Subject: Arc welding robot for our small-parts cells

We build welding cells for firms that make seats, frames and brackets. We need a floor-standing six-axis arc welding robot, complete with torch and wire feed. We expect to take 500 a year.

It should reach 1.5 m from its first axis to the wrist centre and carry 6 kg at the flange, torch included. Allow for a load whose centre of mass is 100 mm in front of the flange and 80 mm to the side. The first three axes must reach 180°/s, and the last three 320, 400 and 460°/s. It should swing 180° each way, and return to a seam point within 0.2 mm at full reach. If the torch hits a fixture, the arm must survive.

Our pedestals take three M16 bolts on a 500 mm circle. Base and plugs must stay within a plate of 800 x 600 mm, and our lifting table limits the dressed robot to 320 kg. Tools go on an ISO 9409-1-40-4-M6 flange. The arm lives among spatter, dust and splashes, so we ask for IP54.

Our cabinet has six 400 V servo drives and 24 V brake outputs, and takes the joint positions from the arm over RS-485. We weld with 1.2 mm wire at up to 350 A, 60 % duty, gas-cooled. The supply hose from the welding source is 42 mm thick.

We are aiming at a works cost of 15,000 euros without the cabinet. We know that you are a casting and machining business, that you cannot grind gear flanks, and that 500 a year will not repay expensive moulds or dies. Please plan around that.

**Design reasoning**

**What the stretched arm asks for**

The worst static case is the arm held straight out with the full load. I budget 45 kg for the lower arm with its gear wheel, 27 kg for the elbow with the wire feeder, 17 kg for the forearm and 3 kg for the tilting head. About axis 2 that gives 9.81 x (45 x 0.25 + 27 x 0.7 + 17 x 1.05 + 3 x 1.44 + 6 x 1.64), or about 610 N m. Axis 3 sees about 135 N m. At the wrist, 6 kg on a 0.31 m lever plus the head asks about 21 N m of axis 5, and 80 mm of side offset asks 4.7 N m of axis 6.

For the reach, the shoulder sits 150 mm ahead of axis 1, the lower arm is 700 mm long, and the forearm runs 640 mm forward from a point 110 mm above the elbow. That makes 150 + 700 + √(110² + 640²) = 1,499 mm.

**Turning a heavy arm without ground gears**

Axes 1 and 2 could each have a bought hollow reducer. That is the easy way to low play, but it spends the price on two large bought units when this shop can hob. I choose three spur stages, 20:76, 17:91 and 17:107, 128:1 in all. Both axes use the same gears, shafts and hub, so each set-up makes 1,000 a year. A 2 kW, 6.4 N m motor gives axis 2 6.4 x 128 = 819 N m before losses, and I rate it at 750. Its 12 N m brake holds 1,536 N m. Axis 1 carries no weight, so 1.5 kW and 560 N m will do.

At the 1,400 N m peak the last mesh carries 1,400 / 0.134 = 10.5 kN. On a 25.2 mm face at module 2.5, with a form factor of 0.30, that is about 550 MPa at the pinion's root. It calls for case-hardened 16MnCr5. The pinion's life, at the root and on the flanks, has still to be worked out over the welding cycle, with the preload described below added.

Hardened flanks that can't be ground need room for distortion. The last mesh therefore has 0.20 mm of play, which would be 0.20 x 1,500 / 134 = 2.2 mm at the wrist. So I split the slow wheels. A thin toothed ring lies beside each wheel, and springs turn it until ring and wheel fill the pinion's gaps. On the main wheel, eight springs of 159 N at 114 mm give 145 N m. The second wheels are split too, and so is the last wheel of axis 4, with 30 N m against about 23 N m of load. Above the preload the solid wheel takes over.

The first stage is set by sliding the motor, whose seat is 0.6 mm larger than its spigot. The 0.04 mm left there comes to about 0.04 mm at full reach.

A crossed roller bearing, 115 x 240 x 28, carries the turret. Axis 2 runs in two taper roller bearings, back to back, with load centres 100 mm apart. Axis 1's rated torque puts 5.6 kN on each.

**Swinging 180° both ways past a stop**

A fixed pin would steal its own width from the full circle. Mine is pivoted and leans 11.5° to either side, so the turret's lug passes 180° before it is held. At peak torque it takes 1,400 / 0.2 = 7 kN. Bending at the slot's mouth is 7,000 x 94 / 1,045 = 630 MPa, which heat-treated 42CrMo4, with a yield point of about 750 MPa at this thickness, can bear. In a crash at full speed the pin folds and is replaced. Its pad in the base is solid down to the bottom plate.

**Iron below the elbow, aluminium beyond**

The lower arm is a hollow section of about 116 x 69 mm with a 6 mm wall. Stretched out, its middle sees about 6 MPa (320 N m over some 55,000 mm³), so stiffness decides. Aluminium of the same shape would bend about 2.4 times as far, so the arm is ductile iron. Base and turret are grey iron. The gear cover, which carries axis 2's stop buffers, is ductile iron.

Beyond the elbow each kilogram loads axes 2 and 3, so those castings are A356. Together with the cored iron, this serves the lifting limit.

At the elbow my own gear train loses. Its main wheel and toothed ring alone would weigh about as much as a complete bought cycloidal reducer, 8.3 kg. I buy that reducer, at 120:1 and 265 N m. Axis 4 needs only about 23 N m, and a 400 W motor with two hobbed stages, 56:1 in all, is rated at 65.

**A slim wrist, with the torch cable outside**

A motor in the wrist would be 98 mm long, and I want a housing only 66 mm wide that gets into corners. Both 200 W motors therefore sit in the forearm's root, just ahead of the elbow, and drive through two coaxial shafts and mitre gears. Strain wave reducers of 50:1 finish the job, rated at 25 N m for axis 5 and 16 N m for axis 6. The forearm runs beside axis 4 and holds the tilting head from one side.

I also consider a hollow wrist. The torch cable is 34 mm thick, and the hollow input of the size 20 tilt reducer has a 9 mm bore. A cable inside would need much larger reducers at the end of the arm. It stays outside, and I pay for that in usable range.

The wire feeder could stand on the floor, but the torch cable would then have to follow the whole arm. On a rail over the elbow, reaching forward, it costs about 6 x 9.81 x 0.85 = 50 N m at axis 2 and keeps that cable short. The wire drive is live, so it stands on a 4 mm acetal plate with insulating bushes. A bought collision sensor carries the torch. Its stem gives way and its switches stop the cell.

**Making 500 a year**

Sand castings suit the large bodies. They ask for 1.5° of draft on patterns, 1° in core boxes and 2 mm of stock on machined faces. Gears are turned, or laser-cut for the thin rings, then hobbed and case-hardened, and ground only on seats and sliding faces. Flat covers, the feeder's case and its strut are laser-cut. The feeder's end frames and hose ring are printed in nylon powder, since moulds would not pay. Motors, reducers, bearings, seals, wire drive and torch are bought.

**Wires through turning joints**

One 42-contact socket on the base's rear slope takes motor power and brakes. A board in the base reads all six resolvers and reports over RS-485 through a second socket. The harness passes through the 44 mm hub bores in acetal liners. Along axis 1 it twists 180° in 420 mm, or 430° a metre. At axes 3 and 4 it lies in coils that wind and unwind. Its flex life needs a test.

**Putting it together**

The gearbox is built upside down. Its shafts run in roller bearings that part, so they slide in without force. The base is lowered on, and the whole is turned over. Motors 1 and 2 and the lower arm follow, then the elbow and the wrist, both built on the bench. Harness, the remaining covers, feeder and torch come last. For service, the wrist motors come off with their gears, and the battery is reached under the base cover.

**Against the brief**

The model still lacks two changes that are due before release: the supply hose hung from above axis 1, and the sealed case for the wire feeder.

- Reach: met as rounded; 1,499.4 mm is 0.6 mm short of a full 1.5 m.
- Payload: met statically on every axis, the hoses' pull not counted; axis 5 is closest, at 21 of 25 N m. Fast cycles and the hoses' pull are to be tested.
- Speeds: met on motor speed; how soon a loaded arm gets there is to be tested. Motor 6 turns fastest, about 4,530 of its 6,000 rpm with axis 5 moving too.
- Swing of 180° each way: met by the bare arm, missed when dressed. The outside hoses kink first, so the controller must narrow the ranges. Before release the supply hose must be hung from above axis 1, where a swing only twists it, and be tested over the full 180° each way. Still to be worked out are what in the cell can carry it, how high it must hang to clear the raised arm, and how much slack the elbow's travel takes.
- Return within 0.2 mm: to be tested. On axis 1 the preload must hold along the seam. On axis 2 the stretched arm's weight exceeds it, and keeps the solid wheel on one flank instead.
- Torch collision: to be tested.
- Pedestal and tool flange: met, with three 18.5 mm holes for M16 on a 500 mm circle, and four M6 threads on a 40 mm circle.
- Plate: met, about 705 x 490 mm with plugs, of 800 x 600.
- Mass: not yet shown for the dressed robot. My link estimates, 77 + 113 + 45 + 27 + 17 + 5 = 284 kg with the torch, overrun my budget of 262 kg. They leave 36 kg under the 320 for harness and hoses, which must be weighed before release.
- IP54: to be tested on the arm, missed by the feeder. Lip seals, gaskets and oil-tight motors serve it; the feeder's case only keeps out fingers and spatter. Splashes could reach the live wire drive, so before release the case must be sealed and pass the same test, and the drive must be shown to stay cool enough in it. The lid lies between the end frames with a 1 mm gap at each end, and only two magnets hold it shut, so lid, latches and inlets have to be worked out afresh around a seal.
- Cabinet and welding supply: met for the cabinet, with six 400 V motors, 24 V brakes and RS-485; not yet shown for the welding current. The 50 mm² cable is chosen for 350 x √0.6 = 271 A continuous. It carries about 285 A in free air, but less inside the hose, and the torch is listed at 350 A without a duty cycle. The makers of both must confirm 60 % before release.
- Works cost: not costed; the parts list has to be priced against the 15,000 euros before release. Shared gears, sand castings and the lack of moulds serve it; the hand-chosen shims in wrist and shoulder work against it.

design.py (build123d, millimetres) builds the pieces and their assembly, and ends with product, the parts list, where each made piece names the folder of its shop programs. Its other words: bodies: what moves as one, the first standing still; joins: how the copies of a body hold; joints: a tree, each at 0 in the pose drawn; flexible: thin and springy; stops: copies that meet at the end of a range; couples: gears, screws, belts and cables; followers: pushed along until they touch; cables: drawn only; order: each copy with the way it comes from, and how far; show: about six seconds of the product at work; stands: false if it is held, hung or bolted down; mounted: what a wall, door or bench holds; pushed: stays until it is moved on; bends: pressed aside as the other moves; yearly: how many are made in a year; spec: the ratings, loads, sizes and flows of such a product; drives: what moves each axis; tools: tool points with their payload; unit: two parts of one bought reducer or screw; harnesses: wires and cables with their ends, holds and runs, cut to length; tolerances: datums, sizes and fits that matter, by piece. Part 1 of 6:

FILE: design.py
"""Six-axis arc welding robot of 1.5 m reach, with wire feeder, collision sensor and torch. It faces -x."""
import math
from collections import defaultdict, namedtuple
from functools import cache, wraps

from build123d import *


# ---- Axes ----
SHOULDER = (-150, 486.5)  # axis 2 from axis 1 and the floor
LOWER_ARM, ELBOW_RISE, FOREARM, WRIST = 700, 110, 640, 200
POSE = (7, -47, 71.5, 18, 55, 0)
RANGES = ((-180, 180), (-90, 150), (-245, 79), (-200, 200), (-115, 115), (-400, 400))

# ---- Shop practice ----
DRAFT, CORE_DRAFT, STOCK, LEAD, SHRINK = 1.5, 1, 2, 0.4, 0.03  # draft on patterns and in core boxes, machining stock, lead-in chamfer, interference
LIGHT_PRESS, MEDIUM_PRESS, K5, M5 = 0.014, 0.022, 0.008, 0.01  # interference of small gears and pinions, and under ball bearings
FIRST_SHRINK, SECOND_SHRINK, PIN_PRESS = 0.045, 0.06, 0.05  # interference of the wheels of axes 1 and 2, and of the elbow's stop pin
GASKET, SQUEEZED, SHIM, END_FLOAT = 1, 0.8, 0.5, 0.2  # flat gaskets free and fitted, shims as drawn, end float of gear shafts
SLIDE, KEY_PLAY, KEY_PRESS = 0.01, 0.02, 0.01  # clearance of a sliding seat; a keyway's oversize in the hub, and the key's interference in the shaft
KEY_DEPTHS = {2: (1.2, 1), 3: (1.8, 1.4), 6: (3.5, 2.8)}  # DIN 6885 keyways by their width: depth in shaft and hub
EDGE_BREAK = 0.3  # on cut edges that a hand meets, where the piece is too long for the tumbler
LOCK_WASHER, LUG = 0.6, 0.8  # thickness of what an earth screw clamps
FINE_PITCH = {12: 1.5, 16: 1.5}
PITCH = {3: 0.5, 4: 0.7, 5: 0.8, 6: 1, 8: 1.25, 10: 1.5, **FINE_PITCH}
CLEAR = {3: 3.4, 4: 4.5, 5: 5.5, 6: 6.6, 8: 9, 10: 11}
CAP_HEAD = {3: (5.5, 2.5), 4: (7, 3), 5: (8.5, 4), 6: (10, 5), 8: (13, 6), 10: (16, 8)}  # ISO 4762: head, key
BUTTON_HEAD = {3: (5.7, 1.65, 2), 4: (7.6, 2.2, 2.5), 5: (9.5, 2.75, 3), 6: (10.5, 3.3, 4), 8: (14, 4.4, 5)}  # ISO 7380: head, height, key


def polar(r, angle, about=(0, 0)):
    return about[0] + r * math.cos(math.radians(angle)), about[1] + r * math.sin(math.radians(angle))


def circle_of(d, angles, about=(0, 0)):
    return [polar(d / 2, a, about) for a in angles]


def heading(a, b):
    return math.degrees(math.atan2(b[1] - a[1], b[0] - a[0]))


def between(a, ra, b, rb, side):
    """The shaft centre that lies ra from a and rb from b."""
    d = math.dist(a, b)
    return polar(ra, heading(a, b) + side * math.degrees(math.acos((ra * ra + d * d - rb * rb) / (2 * ra * d))), a)


# An outline is a list of circles (u, v, r), anticlockwise, joined by their tangents; a negative r is a hollow corner.
def oblong(u0, u1, v0, v1, r):
    return [(u1 - r, v0 + r, r), (u1 - r, v1 - r, r), (u0 + r, v1 - r, r), (u0 + r, v0 + r, r)]


def square(at, half, r):
    return oblong(at[0] - half, at[0] + half, at[1] - half, at[1] + half, r)


def corners(*points):
    """The outline of a polygon whose corners (u, v, r) are rounded."""
    out = []
    for a, b, c in zip(points[-1:] + points[:-1], points, points[1:] + points[:1]):
        bend = (heading(b, c) - heading(a, b) + 180) % 360 - 180
        r = math.copysign(b[2], bend)
        out.append((*polar(r / math.cos(math.radians(bend / 2)), heading(a, b) + bend / 2 + 90, b), r))
    return out


def grown(outline, by):
    return [(u, v, r + by) for u, v, r in outline]


def flipped(outline):
    return [(u, -v, r) for u, v, r in reversed(outline)]


def both_sides(*places):
    return [(u, side * v) for u, v in places for side in (-1, 1)]


# ---- Gear trains of axes 1 and 2: module, pinion, wheel; levels run along the axis from the turret's middle ----
STAGE_A, STAGE_B, STAGE_C = (1.25, 20, 76), (1.5, 17, 91), (2.5, 17, 107)
STAGE_4A, STAGE_4B, STAGE_WRIST = (0.6, 17, 113), (1, 17, 143), (1, 37, 43)
# The grinder can't reach the flanks, so the slow wheels of axes 1, 2 and 4 are split: springs turn a toothed ring against its wheel until the two fill the pinion's gaps.
# Their teeth are hobbed so thin that neither the quench nor the scatter of the centres can make them bind
BACKLASH = {STAGE_A: 0.02, STAGE_B: 0.08, STAGE_C: 0.1, STAGE_4A: 0.02, STAGE_4B: 0.06, STAGE_WRIST: 0.03}  # off each gear's teeth
MESH_SETTING = 0.6  # motors 1, 2 and 4 have this much room round their spigots: each is slid until its first stage just runs free, and then screwed down
Spring = namedtuple("Spring", "wire outer coils free fitted pin pin_length")
LARGE_SPRING, SMALL_SPRING = Spring(2, 10, 6, 23, 20, 8, 14), Spring(1.2, 6, 6, 15, 13, 5, 10)  # 159 and 64 N
Split = namedtuple("Split", "stage seat face back spring circle count")  # the ring turns on its seat between the wheel's face and the level back
MAIN_SPLIT = Split(STAGE_C, 104, 83.2, 88, LARGE_SPRING, 228, 8)  # 145 N m
SECOND_SPLIT = Split(STAGE_B, 36, 92.8, 89, LARGE_SPRING, 100, 3)  # 150 N m at the axis
SPINDLE_SPLIT = Split(STAGE_4B, 80, -47.8, -44, SMALL_SPRING, 120, 8)  # 30 N m
RING_PLAY, RING_FLOAT, SPRING_ROOM = 0.03, 0.1, 0.4
WHEEL_HOLES, WHEEL_HOLE = circle_of(180, [22.5 + 45 * k for k in range(8)]), 50


def centres(stage):
    return stage[0] * (stage[1] + stage[2]) / 2


MOTOR_SEAT, GEAR_WALL, GEAR_FLOOR, GEAR_LID, HUB_FACE = 7, 46, 56, 108, 132
HUB_SCREWS, HUB_DOWEL, HUB_BORE = circle_of(86, range(0, 360, 36)), (0, -43), 44
HUB_END, END_RING_SCREWS = 20, circle_of(52, range(0, 360, 45))
# The taper roller bearings of axis 2 stand back to back: the cups lie against shoulders at these levels, and the load centres are 100 apart
NEAR_CUP, FAR_CUP, NEAR_WIDTH, FAR_WIDTH = 40, 95, 23, 25
NEAR_CONE, FAR_CONE, END_RING_FACE, COVER_BOSS = NEAR_CUP - NEAR_WIDTH, FAR_CUP + FAR_WIDTH, 4, 130.5
TRAIN_1_TOP = 312  # the height of level 0 of axis 1
MOTOR_1, MOTOR_2 = (184, 38), (-212, 250)
SHAFT_1A = between((0, 0), 193, MOTOR_1, centres(STAGE_A), -1)
SHAFT_1B = between((0, 0), centres(STAGE_C), SHAFT_1A, centres(STAGE_B), -1)
SHAFT_2A = between(SHOULDER, 204, MOTOR_2, centres(STAGE_A), -1)
SHAFT_2B = between(SHOULDER, centres(STAGE_C), SHAFT_2A, centres(STAGE_B), 1)
DIAGONALS, Flange = (45, 135, 225, 315), namedtuple("Flange", "frame circle spigot shaft")
# Standard servo flanges of the frames 100, 80, 60 and 55
MAIN_FLANGE, ELBOW_FLANGE, ROLL_FLANGE, WRIST_FLANGE = Flange(100, 115, 95, 19), Flange(80, 90, 70, 19), Flange(60, 70, 50, 14), Flange(55, 63, 40, 9)

# ---- Base ----
BASE_R, BASE_RIM, BASE_BOX, BASE_ROOF, BASE_DECK, FOOT_TOP, HUMP_TOP = 244, 82, 170, 158, 138, 42, 150
FLOOR_BOLTS = circle_of(500, (180, 300, 60))  # three M16
BOLT_SEAT = 34  # the spot face for a washer ISO 7089 M16
BEARING_INNER, BEARING_OUTER = circle_of(139, range(15, 360, 30)), circle_of(214, range(15, 360, 30))
BASE_COVER, BASE_WINDOW = oblong(160, 364, -162, 162, 6), oblong(195, 322, -125, 125, 20)
BASE_COVER_SCREWS = both_sides((338, 143), (253, 143), (338, 48), (175, 143), (175, 48))
FOOT_SIDE = [(62, -216, 18), (98, -190, -18), (152, -190, -18), (184, -220, 14), (339, -220, 14)]
FOOT_ROOM = [(0, 0, BASE_R - 10), *FOOT_SIDE, *flipped(FOOT_SIDE)]
BOTTOM_PLATE, BOTTOM_SCREWS = grown(FOOT_ROOM, 4), [(-226, 0), *both_sides((-113, 195), (125, 164), (344, 90))]
RIM_HOLES, RIM_PLUGS, RIM_THREADS, RIM_BOSS = both_sides((-29, 211)), both_sides((25, 218)), both_sides((79, 208)), 85
SLOPE = (251 + HUMP_TOP + STOCK) / math.sqrt(2)
SOCKET_FACE = SLOPE + 2 * SQUEEZED + 4
SOCKET, BUTTON, STOP_PIN = (162, -200), (205, -200), (-200, 0)
# The stop pin of axis 1 leans in its slot to either side, so that the turret's lug passes 180 degrees both ways before it is stopped
STOP_PIN_D, STOP_PIN_TOP, STOP_BOSS = 22, 184, 86
STOP_PIVOT, STOP_FLOOR, STOP_SWING, STOP_LUG = 30, 13, 11.5, 175.5
STOP_PAD = oblong(-226, -166, -52, 52, 16)  # solid down to the floor, so that it outlasts the pin
STOP_SLOT = 23  # its ends are drilled at the pin's lean, so that the pin lies on a face and not on an edge
CONNECTOR_PLATE = oblong(SOCKET[0] - 76, SOCKET[0] + 76, SOCKET[1] - 32, SOCKET[1] + 32, 6)
CONNECTOR_SCREWS = [(SOCKET[0] + u, SOCKET[1] + v) for u, v in both_sides((-67, 22), (67, 22))]
SOCKET_SCREWS = [(SOCKET[0] + u, SOCKET[1] + v) for u in (-41.5, 41.5) for v in (-16, 16)]  # size 10 B housing
BUTTON_SCREWS = circle_of(58, (45, 225), BUTTON)
BOARD_AT, BOARD_SIZE, BATTERY_AT, BASE_CLAMP, EARTH = (262, 70), (130, 100), (262, -70), (75, 0), (116, -120)
EARTH_SEAT = 60
SIGNAL_SOCKET, REAR_WALL = (-116, 134), 359.5
ROUND_TAG, OBLONG_TAGS = (306, -117), [(277, -122), (337, -94)]
BOARD_HOLES = [(u, v) for u in (-59, 59) for v in (-44, 44)]
BOARD_POSTS = [(BOARD_AT[0] + u, BOARD_AT[1] + v) for u, v in BOARD_HOLES]
BATTERY_SCREWS = circle_of(84, (0, 180), BATTERY_AT)

# ---- Turret ----
LEDGE = [(200, 55, 48), (0, 0, 158), (-28, -62, 128), (130, -95, 100), (*SHAFT_1A, 70)]
LEDGE_TOP, PAN_FACE, TEARDROP_FACE = 280, TRAIN_1_TOP - GEAR_LID, -72
GEAR_CASE = [(*SHOULDER, 160), (*SHAFT_2A, 70), (*MOTOR_2, 68), (*SHAFT_2B, 94)]
GEAR_ROOM = [(*SHOULDER, 142), (*SHAFT_2A, 54), (*MOTOR_2, 26), (*SHAFT_2B, 75)]
TEARDROP = [(-150, 494, 96), (-190, 360, -42), (-114, 314, 32), (36, 332, 50), (22, 378, 66)]
TEARDROP_SCREWS, TEARDROP_NOTCH = [(-202, 557), (-90, 551), (-16, 484), (56, 417), (71, 320), (-131, 306), (-138, 373), (-202, 429)], (-40, 294)
TEARDROP_PLUGS, TEARDROP_BOSS = circle_of(110, (30, 150, 270), (-142, 488)), (18, 328)
EYE = (22, 603)
EYE_PLATE = [(*EYE, 38), (-130, 590, 54), (-32, 470, 52), (84, 522, -60)]
LEAD_HOLE_1, LEAD_HOLE_2, TURRET_CLAMP = (24, 432), (-50, 320), (0, 385)
COVER_BACKING = (-112, 110, 32)  # a boss in the oil room of axis 1, behind the gear cover's seat and its screw
PIN_RELIEF, PIN_RELIEF_END = oblong(MOTOR_2[0] - 36, MOTOR_2[0] + 36, 160, STOP_PIN_TOP + 4, 4), 92  # under the gear case, which passes over the stop pin
CABLE_FLOOR = 302  # of the cable room, round the bore of axis 1
OIL_FILL, SIDE_PLUG = (203, -66), (5, 228)
PAN_DRAIN, GEAR_COVER_PLUGS = (130, -140), [(MOTOR_2[0], 232), *circle_of(248, (190, 110), SHOULDER)]  # drains of axes 1 and 2; level plug and filler of axis 2
OIL_WAYS = [(SHAFT_1A, 120, 32), (SHAFT_1B, 150, 42)]  # from the upper bearings of axis 1, on their unloaded sides: heading and length
PAN_SCREW_SEAT, GREASE_WAY, SWING_MARK = 193, (-12, 196), 10

# ---- Lower arm: height, half width, near and far face ----
ARM_MID, ARM_OUTER, ARM_SEAT = 178, 222, 152
ARM_ROWS = [(20, 100, 140, 213), (130, 82, 140, 213), (240, 64, 141, 212), (350, 58, 142, 211), (460, 58, 142, 211), (570, 66, 141, 212), (680, 86, 140, 213)]
ARM_CAP_SCREWS, ARM_CLAMPS, ARM_EARTH = circle_of(164, range(30, 360, 60)), [(0, 62), (-62, LOWER_ARM)], (62, 0)
ARM_HOLES = [(0, 150), (0, 570)]  # for a dress pack
ELBOW_SCREWS, ELBOW_DOWEL = circle_of(100, [22.5 + 45 * k for k in range(8)]), (0, 50)

# ---- Stops of axes 2 and 3: they meet two degrees past the ends of the ranges ----
SLOPES = {"Z": 90, "S": 45, "T": RANGES[1][1]}  # the headings, seen from -y, in which a level face and the two slanted ones look
BUFFER_D, BUFFER_HIGH, BUFFER_Y, BUFFER_LEVER, BUFFER_GAP, ARM_PAD, STOP_BLOCK_TOP = 50, 45, 160, 125, 4.5, 90, 185
BUFFER_SEATS = {way: polar(-ARM_PAD - BUFFER_GAP - BUFFER_HIGH, SLOPES[way], polar(BUFFER_LEVER, 90 + end, SHOULDER)) for way, end in zip("ZT", RANGES[1])}
STOP_BLOCK = corners((-111, 283, 5), (-60, 283, 10), (10, 315, 10), (10, 351, 5), (-72, 351, 5))
ELBOW_STOP_R, ELBOW_LUG = 112, 103
ELBOW_STOP, ELBOW_GAUGE = polar(ELBOW_STOP_R, ELBOW_LUG - 180 - sum(RANGES[2]) / 2), polar(ELBOW_STOP_R, ELBOW_LUG)

# ---- Arm housing, from axis 3 ----
HOUSING_FRONT, HOUSING_NEAR, HOUSING_FAR, MOTOR_4_SEAT, COVER_CROWN = -64, -96, 88, -16, -146
HOUSING = corners((-62, 99, 14), (-62, -82, 26), (100, -186, 26), (150, -164, 22), (156, -128, 24), (135, 24, 18), (66, 99, 18))
COVER_NOTCHES = {(-46, 84): 135, (-44, -72): 210, (138, -154): -45, (60, 87): 65}  # each screw, and the way its notch opens
MOTOR_COVER_SCREWS = list(COVER_NOTCHES)
COVER_PLUG = (-2, 42)
AXIS_4, MOTOR_3 = (0, ELBOW_RISE), (68, -68)
LAYSHAFT = polar(centres(STAGE_4B), -120, AXIS_4)
MOTOR_4 = polar(centres(STAGE_4A), -106, LAYSHAFT)
RING_CASE = [(*AXIS_4, 88), (-58, 40, 36), (-66, -8, 28), (-10, -8, 28)]
RING_ROOM = [(*AXIS_4, 75.5), (*LAYSHAFT, 38), (*MOTOR_4, 26)]
RING_SCREWS = [*circle_of(162, (-40, 25, 70, 110, 155), AXIS_4), (-85, 56), (-84, 2), (2, -12)]
RING_DOWELS = [polar(81.5, 132, AXIS_4), (-6, -24)]
REDUCER_SCREWS = circle_of(168, (-92, -8, 25, 58, 90, 122))
STAGE_ELBOW, CYCLOID_RATIO = (1.25, 44, 110), 48  # in the elbow reducer: input gear on centre gear, then the cycloidal stage
CENTRE_GEAR_AT, CENTRE_GEAR_WIDTH, CENTRE_GEAR_BORE = 102, 6, 50
CENTRE_GEAR_END = CENTRE_GEAR_AT + CENTRE_GEAR_WIDTH
ROLL_MOTOR_SCREWS = circle_of(ROLL_FLANGE.circle, DIAGONALS, MOTOR_4)
ACCESS_SEAT = 132  # the spot faces of the two upper holes through which those screws are driven
ACCESS_MOUTHS = (ACCESS_SEAT, ACCESS_SEAT, 141.4, 142.3)  # of all four, where their plugs end
HOUSING_CLAMP, SPINDLE_FACE, SPINDLE_BORE, ROLL_BEARING = (62, 14), -98, 40, -77
SPINDLE_SCREWS, SPINDLE_DOWEL, CLAMP_RING_SCREWS = circle_of(56, range(40, 360, 40)), (28, 0), circle_of(112, range(0, 360, 45))
LAY_WHEEL_AT, PINION_PIN, COIL_CLAMP, COIL_CLAMP_SEAT = -43, -25, (20, 58), 66
ELBOW_DRUM, ELBOW_TIE, SPINDLE_DRUM, SPINDLE_TIE = 34, 204, 36, -4  # the liners round which the harness coils, and the levels at which it is tied to them
Collar = namedtuple("Collar", "d flat start end")  # each of these liners has a collar in a recess, and a flat on it that keeps the liner from turning
ELBOW_COLLAR, SPINDLE_COLLAR, COLLAR_PLAY = Collar(44, 19, HOUSING_FAR - 10, HOUSING_FAR - 6), Collar(50, 22, -19, -14), 0.2

# ---- Forearm, from axis 3 along axis 4 ----
ROOT_SCREWS, INNER_ROOT_SCREWS = circle_of(150, (0, 28, 56, 80, -28, -56, -80)), circle_of(150, (145, 180, 215))
ROOT_DOWEL = polar(75, 112)
ROOT_END, MOTOR_PLATE, WRIST_JOINT, FOREARM_SIDE = -264, 8, -525, -99
FOREARM_START = ROOT_END - MOTOR_PLATE
SHAFT_LINE = (-72, 0)
WRIST_MOTORS = circle_of(2 * centres(STAGE_WRIST), (45, -45), SHAFT_LINE)
WRIST_MOTOR_SCREWS = both_sides(*circle_of(WRIST_FLANGE.circle, (-45, 45, 135), WRIST_MOTORS[0]))
RETAINER_SCREWS = circle_of(37, (60, 180, 300))
WRIST_GEAR_ROOM = [(*SHAFT_LINE, 23.5), (*WRIST_MOTORS[1], 25), (*WRIST_MOTORS[0], 25)]
OUTER_GEAR_AT, INNER_GEAR_AT, INNER_BEARING, SPUR_WIDTH, SET_SCREW_AT = 347, 359, 369, 8, 11  # from the wrist centre; the set screw from its gear's face
INNER_JOURNAL = 7.97  # the inner shaft runs in a wrapped bush 8 x 10, which its seat and the mitre gear over it close
Key = namedtuple("Key", "shaft width start length")
MOTOR_KEY, OUTER_KEY, INNER_KEY = Key(WRIST_FLANGE.shaft, 3, 8, 20), Key(15, 3, 344, 10), Key(7, 2, 359.5, 8)
ELBOW_KEY, ELBOW_SET_SCREW_AT = Key(ELBOW_FLANGE.shaft, 6, 4, 14), 9  # from the motor's flange


def beam_section(far, high, bevel):
    """Flat toward the outside, with bevels above and below."""
    half = [(far, high - 10, 12), (far - 10, high, 12), (FOREARM_SIDE + bevel, high, 12), (FOREARM_SIDE, high - bevel, 12)]
    return corners(*half, *flipped(half))


JOINT = beam_section(0, 64, 13)
JOINT_SCREWS, JOINT_DOWELS = both_sides((-87, 49), (-7.5, 30)), [(-7.5, 12), (-87, -36)]
WRIST_SCREWS, WRIST_DOWELS = both_sides((-89, 44), (-43, 44)), [(-66, 44), (-62, -44)]
EQUIPMENT_HOLES = [(-150, -58), (-190, -58)]
HATCH, HATCH_SCREWS = oblong(-208, -122, -80, 2, 6), [(x, y) for x in (-202, -128) for y in (-68, -6)]

# ---- Wrist, from its centre ----
WRIST_R, WRIST_NEAR, WRIST_FAR, TILT_FACE, TILT_END = 56, -97, -31, -23, -148
CAP_SCREWS, CAP_PLUG, WRIST_PLUG, WRIST_FILL = circle_of(88, (8, 98, 188, 278)), polar(33, -45), (68, 2), (70, -78)
REDUCER_5_SCREWS, TILT_SCREWS = circle_of(81, [22.5 + 45 * k for k in range(8)]), circle_of(56, range(-135, 180, 45))
NOSE_SCREWS, TILT_DOWEL = circle_of(70, range(0, 360, 60)), (-28, 0)
TILT_INPUT_BEARINGS, TOOL_BEARINGS = (-47, -31), (17, 133 - SHIM)
MITRE_BACK = 15  # of the small mitre gears, from the cone's apex
CROSS_BEARINGS = (SHAFT_LINE[0] - MITRE_BACK - SHIM - 5, -MITRE_BACK - SHIM - END_FLOAT - 5)
FLANGE_THREADS, FLANGE_PIN = circle_of(40, DIAGONALS), (20, 0)  # ISO 9409-1-40-4-M6
FLANGE_SCREWS, FLANGE_DOWEL = circle_of(35, [22.5 + 45 * k for k in range(8)]), (-19, 0)

# ---- Torch, from the flange ----
TORCH_OFFSET, STEM_END, NECK_START, NECK_RUN, NECK_BEND, NECK_RADIUS, NECK_END = 125, 138, 190, 198, 40, 54, 36
NECK_KEY, NECK_KEY_ROOM = 4, 0.12  # the neck's key, and the room on each side of it; the union nut holds the neck as it is set
STEM_SCREWS, PINCH_SCREW, STEM_PIN, BOOT_PIN = circle_of(20, (90, 270)), (TORCH_OFFSET + 25, 162), (-11, 0), (-24, 0)

# ---- Wire feeder, from axis 3 ----
RAIL_Y, RAIL_Z, RAIL_FROM, RAIL_TO = 30, 208, -80, 315
DECK = RAIL_Z + 40
RAIL_SCREWS, DECK_NUTS, STRUT_NUTS = [(-46, RAIL_Y), (-8, RAIL_Y)], [(50, RAIL_Y + 20)], [(175, RAIL_Y - 20), (199, RAIL_Y - 20)]
STRUT_SEAT, STRUT_SCREWS = 156, [(10, -12), (10, -38)]
FEEDER_FRONT, FEEDER_REAR, FEEDER_NEAR, FEEDER_FAR, FEEDER_RIDGE = -316, -87, -65, 106, 0
FEEDER_FLOOR, FEEDER_TOP, FRAME = DECK + 4, 390, 12
DRIVE_FLOOR, DRIVE_FOOT = FEEDER_FLOOR + 6, 8
DRIVE_SCREWS, FRAME_SCREWS = [(x, y) for x in (-275, -130) for y in (-36, 76)], (285, 365)
WIRE_LINE, GAS_VALVE, HOSE_RING, HINGES, LID_KNOB = (-14, 322), (-38, 362), (46, -25, 296), (-252, -156), (-210, 300)
INLETS = {"wire": (*WIRE_LINE, 15), "current": (-14, 283, 11), "control": (14, 309, 8)}  # the necks of the feeder's connection block
RING_FEET, RING_CAP_SCREWS = [(HOSE_RING[0] + u, HOSE_RING[1] - 8) for u in (-12, 12)], circle_of(62, (90, 270), HOSE_RING)
LID_MAGNETS, MAGNET_FACE = [(FEEDER_FRONT + FRAME + 11, 270), (FEEDER_REAR - FRAME - 11, 270)], FEEDER_NEAR + 3.6


# ---- Features ----
# A way ("+Z", "-Y", ...) is the side from which a feature is made. Places on it are (x, y), (x, z) or (y, z), and levels lie along it.
# "+S" is the 45 degree slope at the rear of the base, and "+T" the slanted seat of axis 2's front buffer.
FEATURES, OPEN = defaultdict(list), []


def piece(function):
    """Builds a piece once, and keeps the list of its machined features for the programs and the thread list."""
    @cache
    @wraps(function)
    def build(*args):
        OPEN.append(FEATURES[function.__name__])
        OPEN[-1].clear()
        part = function(*args)
        OPEN.pop()
        return part
    return build


def note(kind, **sizes):
    if OPEN:
        OPEN[-1].append(dict(kind=kind, **sizes))


def sense(way):
    return -1 if way[0] == "-" else 1


def spot(way, at, level):
    u, v = at[:2]
    if way[-1] in "ST":
        x, z = polar(u, SLOPES[way[-1]] - 90, polar(level, SLOPES[way[-1]]))
        return Vector(x, v, z)
    return Vector({"X": (level, u, v), "Y": (u, level, v), "Z": (u, v, level)}[way[-1]])


def buffer_seats():
    """Way, level and place of each buffer of axis 2."""
    for way, (x, z) in BUFFER_SEATS.items():
        seat = Vector(x, 0, z)
        yield "+" + way, seat.dot(spot(way, (0, 0), 1)), (seat.dot(spot(way, (1, 0), 0)), BUFFER_Y)


def plane(way, level, at=(0, 0)):
    return Plane(spot(way, at, level), x_dir=spot(way, (1, 0), 0), z_dir=spot(way, (0, 0), sense(way)))


def arcs(outline):
    """Start, middle and end of each arc of an outline."""
    normals = [heading(a, b) - math.degrees(math.acos((a[2] - b[2]) / math.dist(a[:2], b[:2]))) for a, b in zip(outline, outline[1:] + outline[:1])]
    for c, a, b in zip(outline, normals[-1:] + normals[:-1], normals):
        span = (b - a) % 360 if c[2] > 0 else -((a - b) % 360)
        yield [polar(c[2], a + span * k, c) for k in (0, 0.5, 1)]


def rim(way, outline, level):
    if len(outline) == 1:
        return Wire.make_circle(outline[0][2], plane("+" + way[-1], level, outline[0]))
    bows = [[spot(way, p, level) for p in arc] for arc in arcs(outline)]
    return Wire([e for a, b in zip(bows, bows[1:] + bows[:1]) for e in (Edge.make_three_point_arc(*a), Edge.make_line(a[2], b[0]))])


def along(outline, inset, count, shift=0.0):
    """Evenly spaced places just inside a convex outline."""
    edge = []
    for angle in range(361):
        u, v, r = max(outline, key=lambda c: c[2] + c[0] * polar(1, angle)[0] + c[1] * polar(1, angle)[1])
        edge.append(polar(r - inset, angle, (u, v)))
    line = Wire.make_polygon(edge[:-1])
    return [(round(p.X, 1), round(p.Y, 1)) for p in (line.position_at((k + shift) / count) for k in range(count))]


def slab(way, outline, start, end):
    return Solid.extrude(Face(rim(way, outline, start)), spot(way, (0, 0), end - start))


def prism(way, outline, start, end, mode=Mode.ADD):
    add(slab(way, outline, start, end), mode=mode)


def stack(way, rows, edges=(0, 0), smooth=False, mode=Mode.ADD):
    """A loft through rows (level, outline), with a radius on the edge of its first and last face."""
    solid = Solid.make_loft([rim(way, outline, level) for level, outline in rows], ruled=not smooth)
    for radius, (level, _) in zip(edges, (rows[0], rows[-1])):
        if radius:
            solid = solid.fillet(radius, solid.edges().filter_by_position(getattr(Axis, way[-1]), level - 0.01, level + 0.01))
    add(solid, mode=mode)


def taper(outline, height, draft=DRAFT):
    return grown(outline, -abs(height) * math.tan(math.radians(draft)))


def pad(way, outline, start, end, edge=0, draft=DRAFT, mode=Mode.ADD):
    """A drafted boss or pocket, at full size at start, with a round edge at its end."""
    stack(way, [(start, outline), (end, taper(outline, end - start, draft))], (0, edge), mode=mode)


def barrel(way, outline, start, parting, end, edges=(0, 0)):
    """A body with draft to both sides of its parting."""
    stack(way, [(level, taper(outline, level - parting)) for level in (start, parting, end)], edges)


def rods(way, places, d, start, end, mode=Mode.ADD):
    add([slab(way, [(*p, d / 2)], start, end) for p in places], mode=mode)


def blend(builder, radius):
    """Rounds the seam that the last feature made."""
    fillet(builder.edges(Select.NEW), radius)


def face(way, level):
    """Mills off all that stands above a level."""
    note("face", way=way, level=level)
    split(bisect_by=plane(way, level), keep=Keep.BOTTOM)


def pocket(way, level, outline, depth, island=None):
    """Mills an outline down from a level; an island stays."""
    note("pocket", way=way, level=level, outline=outline, depth=depth, island=island)
    cut = slab(way, outline, level, level - sense(way) * depth)
    add(cut - slab(way, island, level + sense(way), level - sense(way) * (depth + 1)) if island else cut, mode=Mode.SUBTRACT)


def sink(way, level, places, steps, lead):
    """Round holes of steps (diameter, depth), with a lead-in."""
    points, top = [(0, 0), (steps[0][0] / 2 + lead, 0)], lead
    for d, depth in steps:
        points += [(d / 2, -top), (d / 2, -depth)][not top:]
        top = depth
    hole = Solid.revolve(Face(Wire.make_polygon([(r, 0, z) for r, z in [*points, (0, -top)]])), 360, Axis.Z)
    add([plane(way, level, p).location * hole for p in places], mode=Mode.SUBTRACT)


def bore(way, level, places, d, depth, fit=False):
    """A milled bore or counterbore; a fit is H7, with a lead-in."""
    note("bore", way=way, level=level, places=places, d=d, depth=depth, fit=fit)
    sink(way, level, places, [(d, depth)], LEAD * fit)


def drill(way, level, places, d, depth):
    note("drill", way=way, level=level, places=places, d=d, depth=depth)
    sink(way, level, places, [(d, depth)], 0)


def slant(start, way, d, depth):
    """A hole that is drilled at an angle, through a bush of the jig."""
    note("slant", start=start, way=way, d=d, depth=depth)
    add(Solid.make_cylinder(d / 2, depth, Plane(start, z_dir=way)), mode=Mode.SUBTRACT)


def ream(way, level, places, d, depth):
    note("ream", way=way, level=level, places=places, d=d, depth=depth)
    sink(way, level, places, [(d, depth), (d - 0.2, depth + 1)], LEAD)


def tap(way, level, places, d, depth):
    note("tap", way=way, level=level, places=places, d=d, depth=depth)
    sink(way, level, places, [(d, depth), (d - PITCH[d], depth + 2 * PITCH[d])], 0)


def turn(points, lead=LEAD, on=Plane.XY, mode=Mode.ADD):
    """Revolves a profile (diameter, z), anticlockwise, and breaks its square outer corners."""
    raw, profile = [(d / 2, z) for d, z in points], []
    for a, b, c in zip(raw[-1:] + raw[:-1], raw, raw[1:] + raw[:1]):
        upright = abs((heading(b, c) - heading(a, b)) % 360 - 90) < 0.1
        if lead and upright and b[0] and min(math.dist(a, b), math.dist(b, c)) > 2.2 * lead:
            profile += [polar(lead, heading(b, a), b), polar(lead, heading(b, c), b)]
        else:
            profile.append(b)
    note("turn", profile=profile)
    add(on.location * Solid.revolve(Face(Wire.make_polygon([(r, 0, z) for r, z in profile])), 360, Axis.Z), mode=mode)


def neck(d, start, end):
    """A wide groove that the lathe plunges."""
    note("neck", d=d, start=start, end=end)
    add(slab("Z", [(0, 0, d)], start, end) - slab("Z", [(0, 0, d / 2)], start, end), mode=Mode.SUBTRACT)


def zero_mark(way, level, place, tip=118):
    """A drilled dot. The dots on both sides of a joint are in line at its zero, where the turn counter is set."""
    note("drill", way=way, level=level + sense(way), places=[place], d=3, depth=2)
    dot = Face(Wire.make_polygon([(0, 0, 1), (1.5, 0, 1), (1.5, 0, -1), (0, 0, -1 - 1.5 / math.tan(math.radians(tip / 2)))]))
    add(plane(way, level, place).location * Solid.revolve(dot, 360, Axis.Z), mode=Mode.SUBTRACT)


def break_edges(builder, *sides, hollows=False):
    """Chamfers the outline of each face that lies at one of the sides (way, level), and if asked the rims of its hollows."""
    broken = []
    for way, level in sides:
        for plan in builder.faces().filter_by(plane(way, level)).filter_by_position(getattr(Axis, way[-1]), level - 0.01, level + 0.01):
            edges = (plan if hollows else plan.outer_wire()).edges()
            note("edges", way=way, level=level, plan=plan, edges=edges)
            broken += [edge for edge in edges if edge not in broken]
    chamfer(broken, EDGE_BREAK)


def break_rim(way, level, outline):
    """Chamfers the edge that a pocket leaves in a face."""
    mouth = rim(way, outline, level)
    note("edges", way=way, level=level, plan=Face(rim(way, grown(outline, 1), level), [mouth]), edges=mouth.edges())
    stack(way, [(level + sense(way) * (by - EDGE_BREAK), grown(outline, by)) for by in (-1, 1)], mode=Mode.SUBTRACT)


def break_arc(way, level, place, r, facing, span):
    """Chamfers the edge of a round boss, about a heading, as far as it stands free."""
    frame = plane(way, level, place).location * Rot(0, 0, facing * hand(way) - span / 2)
    note("edges", way=way, level=level, plan=frame * Face(Wire.make_circle(r)), edges=[frame * Edge.make_circle(r, start_angle=0, end_angle=span)])
    bevel = Face(Wire.make_polygon([(r + u, 0, v - EDGE_BREAK) for u, v in ((1, -1), (1, 1), (-1, 1))]))
    add(frame * Solid.revolve(bevel, span, Axis.Z), mode=Mode.SUBTRACT)


def countersink(way, level, places, d):
    """Breaks the mouths of holes that stay open to the hand."""
    note("countersink", way=way, level=level, places=places, d=d, depth=LEAD)
    cone = Solid.make_cone(d / 2 - LEAD, d / 2 + 6 * LEAD, 7 * LEAD, Plane.XY.offset(-2 * LEAD))
    add([plane(way, level, p).location * cone for p in places], mode=Mode.SUBTRACT)


def stepped(inside, start, *steps):
    """The profile of a shaft with a plain bore: steps are (diameter, up to)."""
    ends = [start] + [z for _, z in steps]
    return [(inside, start), *((d, z) for (d, b), a in zip(steps, ends) for z in (a, b)), (inside, ends[-1])]


def half_gap(module, count, r, play):
    """Half the angle of a 20 degree involute tooth gap at radius r."""
    involute = lambda a: math.tan(a) - a
    pressure = math.radians(20)
    at_r = math.acos(min(1, module * count / 2 * math.cos(pressure) / r))
    return math.degrees((math.pi / 2 + play) / count - involute(pressure) + involute(at_r))


def key_outline(key):
    return [(0, key.start + z, key.width / 2) for z in (key.width / 2, key.length - key.width / 2)]


def key_seat(key):
    """Mills a shaft's keyway, on +x; it is P9, so that the key sits tight."""
    level, depth = key.shaft / 2, KEY_DEPTHS[key.width][0]
    note("slot", way="+X", level=level, outline=key_outline(key), depth=depth)
    prism("X", key_outline(key), level - depth, level, Mode.SUBTRACT)


def keyway(key, start, end):
    """Broaches a hub's keyway, on +x."""
    width, to = key.width + KEY_PLAY, key.shaft / 2 + KEY_DEPTHS[key.width][1]
    note("broach", width=width, to=to, start=start, end=end)
    block(0, to, -width / 2, width / 2, start, end, Mode.SUBTRACT)


def teeth(module, count, backlash, start, end):
    """Hobs spur teeth, with a gap on +x."""
    note("hob", module=module, count=count, start=start, end=end, backlash=backlash)
    pitch = module * count / 2
    radii = [pitch + module * k for k in ((-0.8, -0.6, -0.4, 0.3, 1) if count < 30 else (-1.03, 0, 1))]
    flank = [(r, half_gap(module, count, r, backlash / module)) for r in radii]
    tooth = [(r, -a) for r, a in reversed(flank)] + [(pitch - 1.25 * module, 0)] + flank + [(pitch + 1.2 * module, 180 / count)]
    points = [spot("Z", polar(r, a + 360 * k / count), start) for k in range(count) for r, a in tooth]
    wheel = Wire([Edge.make_three_point_arc(*(points + points[:1])[k:k + 3]) for k in range(0, len(points), 2)])
    add(Solid.extrude(Face(rim("Z", [(0, 0, pitch + 2 * module)], start), [wheel]), (0, 0, end - start)), mode=Mode.SUBTRACT)


def folded(way, path, t, radius, start, end):
    """A bent sheet: path is its outer line, bending to the left."""
    bends = corners(*[(*p, radius + t) for p in path])[1:-1]
    ways = [heading(a, b) - 90 for a, b in zip(path, path[1:])]
    edges, ends = [], []
    for inset in (0, t):
        at = spot(way, polar(-inset, ways[0], path[0]), start)
        first = at
        for c, a, b in zip(bends, ways, ways[1:]):
            bow = [spot(way, polar(c[2] - inset, a + (b - a) % 360 * k, c), start) for k in (0, 0.5, 1)]
            edges += [Edge.make_line(at, bow[0]), Edge.make_three_point_arc(*bow)]
            at = bow[2]
        ends.append((first, spot(way, polar(-inset, ways[-1], path[-1]), start)))
        edges.append(Edge.make_line(at, ends[-1][1]))
    add(Solid.extrude(Face(Wire(edges + [Edge.make_line(*pair) for pair in zip(*ends)])), spot(way, (0, 0), end - start)))


def block(x0, x1, y0, y1, z0, z1, mode=Mode.ADD):
    add(Solid.make_box(x1 - x0, y1 - y0, z1 - z0, Plane((x0, y0, z0))), mode=mode)


def wedge(way, points, start, end, mode=Mode.ADD):
    add(Solid.extrude(Face(Wire.make_polygon([spot(way, p, start) for p in points])), spot(way, (0, 0), end - start)), mode=mode)


PAN_SCREWS, PAN_DOWELS = along(LEDGE, 9, 16), along(LEDGE, 9, 2, 1 / 16)
GEAR_COVER_SCREWS, GEAR_COVER_DOWELS = along(GEAR_CASE, 9, 14), along(GEAR_CASE, 9, 2, 5 / 14)
STOP_BLOCK_SCREW = GEAR_COVER_SCREWS.pop(12)
TURRET_DOWELS = [("-Z", PAN_FACE + 10, PAN_DOWELS), ("+Y", GEAR_LID - 10, GEAR_COVER_DOWELS)]
CUT = Mode.SUBTRACT


# ---- Base ----
@cache
def base_skin():
    hump = [(-STOCK, oblong(160, 380, 140, 245, 8)), (24, oblong(160.7, 379, 141, 244.3, 8)), (HUMP_TOP + STOCK, oblong(164, 251, 144, 241, 8))]
    with BuildPart() as p:
        pad("Z", [(0, 0, BASE_R), (190, 20 - BASE_R, 20), (190, BASE_R - 20, 20)], -STOCK, BASE_RIM, 7)
        pad("Z", [(0, 0, 203), (135, -170, 26), (135, 170, 26)], BASE_RIM + 1, BASE_RIM - 7, 4, 35, CUT)
        blend(p, 5)
        turn([(0, 70), (376, 70), (376, 74), (278, 99), (272, 182), (0, 182)], 0)
        fillet(p.edges().filter_by_position(Axis.Z, 98, 100), 18)
        # Bolt seats: a lug in front, a pocket in each side
        pad("Z", oblong(-290, -226.5, -30, 30, 12), BASE_RIM + 2, FOOT_TOP - 4, 0, 5, CUT)
        pad("Z", oblong(-284, -215, -35, 35, 10), -STOCK, FOOT_TOP + STOCK, 4)
        for side in (oblong(90, 158, 182, 270, 14), oblong(90, 158, -270, -182, 14)):
            pad("Z", side, BASE_RIM + 2, FOOT_TOP + STOCK, 4, 6, CUT)
            blend(p, 3)
        pad("Z", oblong(112, 363, -163, 163, 14), -STOCK, BASE_BOX + STOCK)
        stack("Z", hump, (0, 4))
        stack("Z", [(z, flipped(outline)) for z, outline in hump], (0, 4))
        pad("Z", STOP_PAD, 70, STOP_BOSS + STOCK, 3)
        for place in RIM_PLUGS:
            pad("Z", [(*place, 16)], BASE_RIM - 8, RIM_BOSS, 1)
        pad("Z", oblong(SWING_MARK - 9, SWING_MARK + 9, 128, 160, 5), 76, 182)  # rib for the zero mark
    return p.part


@cache
def base_rooms():
    """Open to the floor, under the cover and under the connector."""
    with BuildPart() as p:
        barrel("Z", FOOT_ROOM, -25, -STOCK, 66, (0, 6))
        pad("Z", oblong(174, 340, -231, 231, 12), 0, HUMP_TOP - 9, 4)
        for side in (oblong(0, 300, 149, 260, 1), oblong(0, 300, -260, -149, 1)):
            prism("S", side, SLOPE - 9, SLOPE + 80, CUT)
        pad("Z", oblong(130, 350, -152, 152, 12), 40, BASE_ROOF, 5)
        pad("Z", oblong(0, 200, -50, 50, 12), 40, 120, 6)
        turn([(0, 60), (372, 60), (280, 87), (256, 104), (250, BASE_DECK - 8), (236, BASE_DECK - STOCK), (0, BASE_DECK - STOCK)], 0)
        pad("Z", oblong(-270, -166, -54, 54, 14), 80, -30, mode=CUT)
        pad("Z", [(*EARTH, 13)], 90, EARTH_SEAT - STOCK, mode=CUT)
        for place in BOTTOM_SCREWS[1:]:
            pad("Z", [(*place, 15)], 165 if place[0] > 300 else 75, 6, mode=CUT)
        pad("Z", BASE_WINDOW, 150, 190)
        pad("Z", oblong(280, 343, SOCKET[1] - 22, SOCKET[1] + 22, 5), 30, 140)
    return [p.part]


@piece
def make_base():
    with BuildPart() as p:
        add(base_skin())
        add(base_rooms(), mode=CUT)
        face("-Z", 0)
        pocket("-Z", 0, grown(BOTTOM_PLATE, 1), 8)
        tap("-Z", 8, BOTTOM_SCREWS, 6, 12)
        bore("-Z", BASE_DECK - 4, [(0, 0)], 162, 4)
        bore("-Z", EARTH_SEAT - 3, [EARTH], 30, 3)  # the main earth's contact face, masked for painting
        tap("-Z", EARTH_SEAT, [EARTH], 5, 12)
        face("+Z", TRAIN_1_TOP - HUB_FACE)
        pocket("+Z", 180, [(0, 0, 124)], 24, [(0, 0, 57.49)])  # the main bearing's seat and spigot
        pocket("+Z", 156, [(0, 0, 124)], 3, [(0, 0, 82)])
        pocket("+Z", 180, [(0, 0, 126)], 7, [(0, 0, 102)])  # for its wiper
        pocket("+Z", 180, [(0, 0, 80)], 3, [(0, 0, 56.5)])  # leads the spigot in
        bore("+Z", 180, [(0, 0)], 60, 7, True)
        bore("+Z", 173, [(0, 0)], 40, 38)  # leaves a ledge under the hub liner
        drill("+Z", 180, HUB_SCREWS, CLEAR[10], 45)
        ream("+Z", 180, [HUB_DOWEL], 8, 10)
        drill("+Z", 156, BEARING_INNER, CLEAR[8], 21)
        cover_seat, button_seat = oblong(146, 380, -180, 180, 12), oblong(150, 270, -256, -165, 12)
        pocket("+Z", BASE_BOX + 4, cover_seat, 4)
        tap("+Z", BASE_BOX, BASE_COVER_SCREWS, 8, 15)
        bore("+Z", FOOT_TOP + 4, FLOOR_BOLTS, BOLT_SEAT, 4)
        drill("+Z", FOOT_TOP, FLOOR_BOLTS, 18.5, 43)
        pocket("+Z", HUMP_TOP + 4, button_seat, 4)
        drill("+Z", HUMP_TOP, [BUTTON], 24, 11)
        tap("+Z", HUMP_TOP, BUTTON_SCREWS, 4, 11)
        pocket("+Z", STOP_BOSS + 3, grown(STOP_PAD, 1), 3)
        for side in (-1, 1):
            lean = Vector(0, *polar(1, 90 - side * STOP_SWING))
            slant(Vector(STOP_PIN[0], side * (STOP_PIN_D - STOP_SLOT) / 2 / lean.Z, STOP_PIVOT) + lean * 62, -lean, STOP_SLOT, 62)
        pocket("+Z", STOP_BOSS, [(STOP_PIN[0], y, STOP_SLOT / 2 + 0.1) for y in (-6, 6)], STOP_BOSS - STOP_FLOOR)
        drill("-X", -284, [(0, STOP_PIVOT)], 11, 58)  # the pivot pin's way through the front lug
        ream("-X", STOP_PIN[0] - 26, [(0, STOP_PIVOT)], 10, 60)
        tap("+X", REAR_WALL + 0.3, [SIGNAL_SOCKET], 16, 17)
        zero_mark("+Y", 157.4, (SWING_MARK, 175))
        tap("+Z", BASE_RIM, RIM_HOLES, 8, 19)
        tap("+Z", BASE_RIM, RIM_THREADS, 6, 9)
        drill("+Z", RIM_BOSS, RIM_PLUGS, 16, 20)
        tap("+S", SLOPE, CONNECTOR_SCREWS, 6, 12)
        break_edges(p, ("+Z", STOP_BOSS))
        break_rim("+Z", BASE_BOX + STOCK, cover_seat)
        break_rim("+Z", HUMP_TOP + STOCK, button_seat)
        for place in FLOOR_BOLTS:
            break_rim("+Z", FOOT_TOP + STOCK, [(*place, BOLT_SEAT / 2)])
        countersink("+Z", FOOT_TOP, FLOOR_BOLTS, 18.5)
        countersink("-X", -283.2, [(0, STOP_PIVOT)], 11)
        countersink("+Z", BASE_RIM, RIM_HOLES, 8)
        countersink("+Z", BASE_RIM, RIM_THREADS, 6)
    return p.part


# ---- Turret ----
SHAFT_BOSS = [(*SHAFT_2A, 36), (*MOTOR_2, 58), (*SHAFT_2B, 42)]

@cache
def turret_skin():
    with BuildPart() as ledge:
        pad("Z", LEDGE, PAN_FACE - STOCK, LEDGE_TOP, 10)
        pad("Y", [(*SIDE_PLUG, 16)], -180, -197, 2)
        blend(ledge, 3)
        pad("Z", corners((-128, -68, 16), (104, -68, 10), (104, -97, 12), (222, -97, 14), (233, 88, 14), (60, 100, 30), (-108, 100, 16)), 260, TRAIN_1_TOP - MOTOR_SEAT + STOCK, 5)
        blend(ledge, 4)
        pad("Z", square(MOTOR_1, 54, 14), 250, TRAIN_1_TOP - MOTOR_SEAT + STOCK)
    with BuildPart() as p:
        pad("Y", GEAR_CASE, GEAR_LID + STOCK, GEAR_WALL, 9)
        pad("Y", PIN_RELIEF, GEAR_WALL - 2, PIN_RELIEF_END, 3, mode=CUT)
        barrel("Y", EYE_PLATE, GEAR_WALL - 1, 58, 68, (4, 4))
        # The cable room's wall flares into the gear case
        flare = [(GEAR_WALL + 12, 9), (GEAR_WALL - 2, 8.6), (GEAR_WALL - 4, 5.5), (GEAR_WALL - 9, 3.5), (TEARDROP_FACE - STOCK, 0.5)]
        stack("Y", [(y, grown(TEARDROP, by)) for y, by in flare])
        pad("Y", SHAFT_BOSS, GEAR_WALL + 10, 28, 5)
        pad("Y", square(MOTOR_2, 54, 24), GEAR_WALL + 12, MOTOR_SEAT - STOCK)
        add(ledge.part)
    return p.part


@cache
def turret_rooms():
    """The oil rooms of axes 1 and 2, and the dry cable room behind the teardrop cover."""
    with BuildPart() as one:
        pad("Z", grown(LEDGE, -15.5), PAN_FACE - 22, LEDGE_TOP - 10, 3, 1)
        for boss in ([(0, 0, 54)], [(*SHAFT_1A, 27), (*SHAFT_1B, 36)]):
            pad("Z", boss, LEDGE_TOP, TRAIN_1_TOP - GEAR_FLOOR + 1, 2, mode=CUT)
            blend(one, 3)
        pad("Y", grown(GEAR_ROOM, 10), GEAR_LID + 4, GEAR_WALL, 3, mode=CUT)
        pad("Z", [COVER_BACKING], LEDGE_TOP, TRAIN_1_TOP - GEAR_FLOOR + 1, 2, mode=CUT)
        pad("Z", [(0, 0, 30)], TRAIN_1_TOP - GEAR_FLOOR, CABLE_FLOOR)  # cores the bore of axis 1, up to the cable room's core
    with BuildPart() as two:
        barrel("Y", GEAR_ROOM, GEAR_FLOOR, GEAR_LID + STOCK, GEAR_LID + 20, (3, 0))
        pad("Y", [(*SHOULDER, 39)], GEAR_FLOOR + 1, END_RING_FACE + 1)  # cores the bore of axis 2, and stands on the cable room's core
    with BuildPart() as dry:
        stack("Y", [(-50, grown(TEARDROP, -7)), (GEAR_WALL - 1, grown(TEARDROP, -5))], (6, 6))
        pad("Y", grown(TEARDROP, -22), -40, TEARDROP_FACE - 20)
        pad("Y", [(*SHOULDER, 61)], GEAR_FLOOR, END_RING_FACE + 1, 4, mode=CUT)
        blend(dry, 4)
        pad("Y", [(*TURRET_CLAMP, 12)], GEAR_FLOOR, 20, mode=CUT)
        blend(dry, 4)
        pad("Y", SHAFT_BOSS, GEAR_FLOOR, 28, 5, mode=CUT)
        pad("Z", oblong(-54, 54, -48, 54, 30), 270, CABLE_FLOOR, 4, mode=CUT)
    return [one.part, two.part, dry.part]


def shaft_seats(way, level, first, second, play=0):
    """Seats for the bearings of a gear train's two shafts, relieved under the inner rings."""
    for place, d, depth in ((first, 35, 12 + play), (second, 52, 16 + play)):
        bore(way, level, [place], d, depth, True)
        bore(way, level - sense(way) * depth, [place], d - 7, 1.5)


@piece
def make_turret():
    with BuildPart() as p:
        add(turret_skin())
        add(turret_rooms(), mode=CUT)
        floor, seat = TRAIN_1_TOP - GEAR_FLOOR, TRAIN_1_TOP - MOTOR_SEAT
        pocket("-Z", PAN_FACE - 24, grown(LEDGE, 1.5), 24)
        shaft_seats("-Z", floor, SHAFT_1A, SHAFT_1B)
        for place, way, length in OIL_WAYS:  # oil gets in and air gets out, up to above the bearing
            pocket("-Z", floor, [(*polar(r, way, place), 4.2) for r in (12, length)], 19)
        bore("-Z", floor, [(0, 0)], 80, 34, True)
        bore("-Z", floor + 34, [(0, 0)], 66, 24)
        tap("-Z", PAN_FACE, PAN_SCREWS, 8, 19)
        ream("-Z", PAN_FACE, PAN_DOWELS, 8, 10)
        pocket("+Y", GEAR_LID + 26, grown(GEAR_CASE, 1.5), 26)
        shaft_seats("+Y", GEAR_FLOOR, SHAFT_2A, SHAFT_2B)
        bore("+Y", GEAR_FLOOR, [SHOULDER], 85, 53, True)  # the cup's seat is clocked on this bore
        tap("+Y", GEAR_LID, [*GEAR_COVER_SCREWS, STOP_BLOCK_SCREW], 8, 19)
        ream("+Y", GEAR_LID, GEAR_COVER_DOWELS, 8, 10)
        drill("+Y", 68, [EYE], 38, 25)
        countersink("+Y", 68, [EYE], 38)
        countersink("-Y", GEAR_WALL - 1, [EYE], 38)
        face("-Y", -195)
        break_arc("-Y", -195, SIDE_PLUG, 15.6, 90, 320)
        tap("-Y", -195, [SIDE_PLUG], 12, 25)
        pocket("-Y", TEARDROP_FACE - 20, grown(TEARDROP, 2), 20)
        tap("-Y", TEARDROP_FACE, [*TEARDROP_SCREWS, TEARDROP_NOTCH], 8, 16)
        bore("-Y", END_RING_FACE + 1, [SHOULDER], 100, NEAR_CONE - END_RING_FACE - 2, True)
        bore("-Y", NEAR_CONE - 1, [SHOULDER], 95, NEAR_WIDTH + 1, True)
        bore("-Y", 19, [TURRET_CLAMP], 26, 3)
        tap("-Y", 22, [TURRET_CLAMP], 6, 11)
        pocket("-Y", MOTOR_SEAT - 4, oblong(MOTOR_2[0] - 64, MOTOR_2[0] + 52, MOTOR_2[1] - 64, MOTOR_2[1] + 64, 11), 4)
        pocket("+Z", seat + 4, oblong(MOTOR_1[0] - 58, MOTOR_1[0] + 72, MOTOR_1[1] - 58, MOTOR_1[1] + 72, 11), 4)
        for way, level, motor in (("-Y", MOTOR_SEAT, MOTOR_2), ("+Z", seat, MOTOR_1)):
            bore(way, level, [motor], MAIN_FLANGE.spigot + MESH_SETTING, 4)
            drill(way, level - sense(way) * 4, [motor], 36, 47)
            tap(way, level, circle_of(MAIN_FLANGE.circle, DIAGONALS, motor), 8, 16)
        drill("+Z", seat + STOCK, [OIL_FILL], 8, 52)
        tap("+Z", seat + STOCK, [OIL_FILL], 12, 14)
        drill("+X", 76, [LEAD_HOLE_1], 20, 50)
        drill("-X", -156, [LEAD_HOLE_2], 18, 34)
    return p.part


@cache
def gear_pan_skin():
    with BuildPart() as p:
        pad("Z", LEDGE, PAN_FACE + STOCK, 188, 3)
        pad("Z", [(0, 0, 128), (*SHAFT_1B, 32)], 192, 181, 3, 10)
        blend(p, 3)
        pad("Z", [(*SHAFT_1A, 28), (-STOP_PIN[0], 4, 24)], 192, 185.5, 1, 10)
        pad("Z", oblong(-STOP_PIN[0] - 10, -STOP_PIN[0] + 15, -12, 12, 3), 190, STOP_LUG, 1)  # meets the stop pin
    return p.part


@piece
def make_gear_pan():
    """Closes the oil room of axis 1 and sits on the main bearing."""
    with BuildPart() as p:
        add(gear_pan_skin())
        face("+Z", PAN_FACE)
        shaft_seats("+Z", PAN_FACE, SHAFT_1A, SHAFT_1B, END_FLOAT)
        bore("+Z", PAN_FACE, [(0, 0)], 130, 14, True)
        ream("+Z", PAN_FACE, PAN_DOWELS, 8, 16)
        drill("+Z", PAN_FACE, PAN_SCREWS, CLEAR[8], 16)
        bore("-Z", 180, [(0, 0)], 240.03, 4, True)
        bore("-Z", 184, [(0, 0)], 186, 2)
        bore("-Z", 186, [(0, 0)], 120, 5)
        bore("-Z", 180, PAN_SCREWS, 15, PAN_SCREW_SEAT - 180)
        tap("-Z", 184, BEARING_OUTER, 8, 13)
        bore("-Z", 187, [PAN_DRAIN], 20, 3)
        tap("-Z", 190, [PAN_DRAIN], 12, 17)
        # Grease goes from the nipple to the gap between the main bearing's rings
        drill("-Z", 186, [(GREASE_WAY[0], 87.5)], 8, 13.5)
        drill("+Y", 157.6, [GREASE_WAY], 6 - PITCH[6], 68)
        tap("+Y", 158, [GREASE_WAY], 6, 9)
        zero_mark("+Y", 157.4, (SWING_MARK, 195))
    return p.part


@cache
def gear_cover_skin():
    with BuildPart() as p:
        pad("Y", GEAR_CASE, GEAR_LID - STOCK, 119, 3)
        for boss in ([(*SHOULDER, 92)], [(*SHAFT_2A, 28), (*SHAFT_2B, 37)]):
            pad("Y", boss, 116, COVER_BOSS, 4, 15)
            blend(p, 4)
        for place in GEAR_COVER_PLUGS:
            pad("Y", [(*place, 14)], 116, 122, 1, 10)
        pad("Y", [(*SHOULDER, 84.5)], GEAR_LID, FAR_CUP - 5 - STOCK)
        blend(p, 3)
        # The block for the two buffers, on a thick web from the bearing bosses
        pad("Y", [(*SHOULDER, 80), (*SHAFT_2B, 26), (-92, 297, 12), (-62, 297, 12), (-4, 324, 12), (-4, 340, 12)], GEAR_LID - STOCK, 130, 2)
        pad("Y", STOP_BLOCK, GEAR_LID - STOCK, STOP_BLOCK_TOP, 2)
    return p.part


@piece
def make_gear_cover():
    """Closes the oil room of axis 2 and carries the outer taper roller bearing."""
    with BuildPart() as p:
        add(gear_cover_skin())
        face("-Y", FAR_CUP - 5)
        pocket("-Y", FAR_CUP - 5, grown(GEAR_CASE, 3), GEAR_LID - FAR_CUP + 5, [(*SHOULDER, 82)])
        shaft_seats("-Y", GEAR_LID, SHAFT_2A, SHAFT_2B, END_FLOAT)
        bore("-Y", FAR_CUP - 5, [SHOULDER], 138, 39)
        ream("-Y", GEAR_LID, GEAR_COVER_DOWELS, 8, 11)
        drill("-Y", GEAR_LID, GEAR_COVER_SCREWS, CLEAR[8], 11)
        bore("+Y", COVER_BOSS, [SHOULDER], 150, COVER_BOSS - FAR_CUP, True)
        bore("+Y", 131, GEAR_COVER_SCREWS, 15, 14)
        bore("+Y", STOP_BLOCK_TOP + 1, [STOP_BLOCK_SCREW], 15, 4)
        drill("+Y", STOP_BLOCK_TOP - 3, [STOP_BLOCK_SCREW], CLEAR[8], 75)
        for way, seat in BUFFER_SEATS.items():
            cut = [(*polar(u, SLOPES[way] - 90, polar(11, SLOPES[way], seat)), 11) for u in (-50, 50)]
            pocket("+Y", STOP_BLOCK_TOP + 1, cut, 54)
            break_rim("+Y", STOP_BLOCK_TOP, cut)
        for way, level, place in buffer_seats():
            tap(way, level, [place], 10, 23)
        zero_mark("+Y", 119, polar(114, 180, SHOULDER), 140)
        bore("+Y", 123, GEAR_COVER_PLUGS, 20, 3)
        tap("+Y", 120, GEAR_COVER_PLUGS, 12, 15)
    return p.part
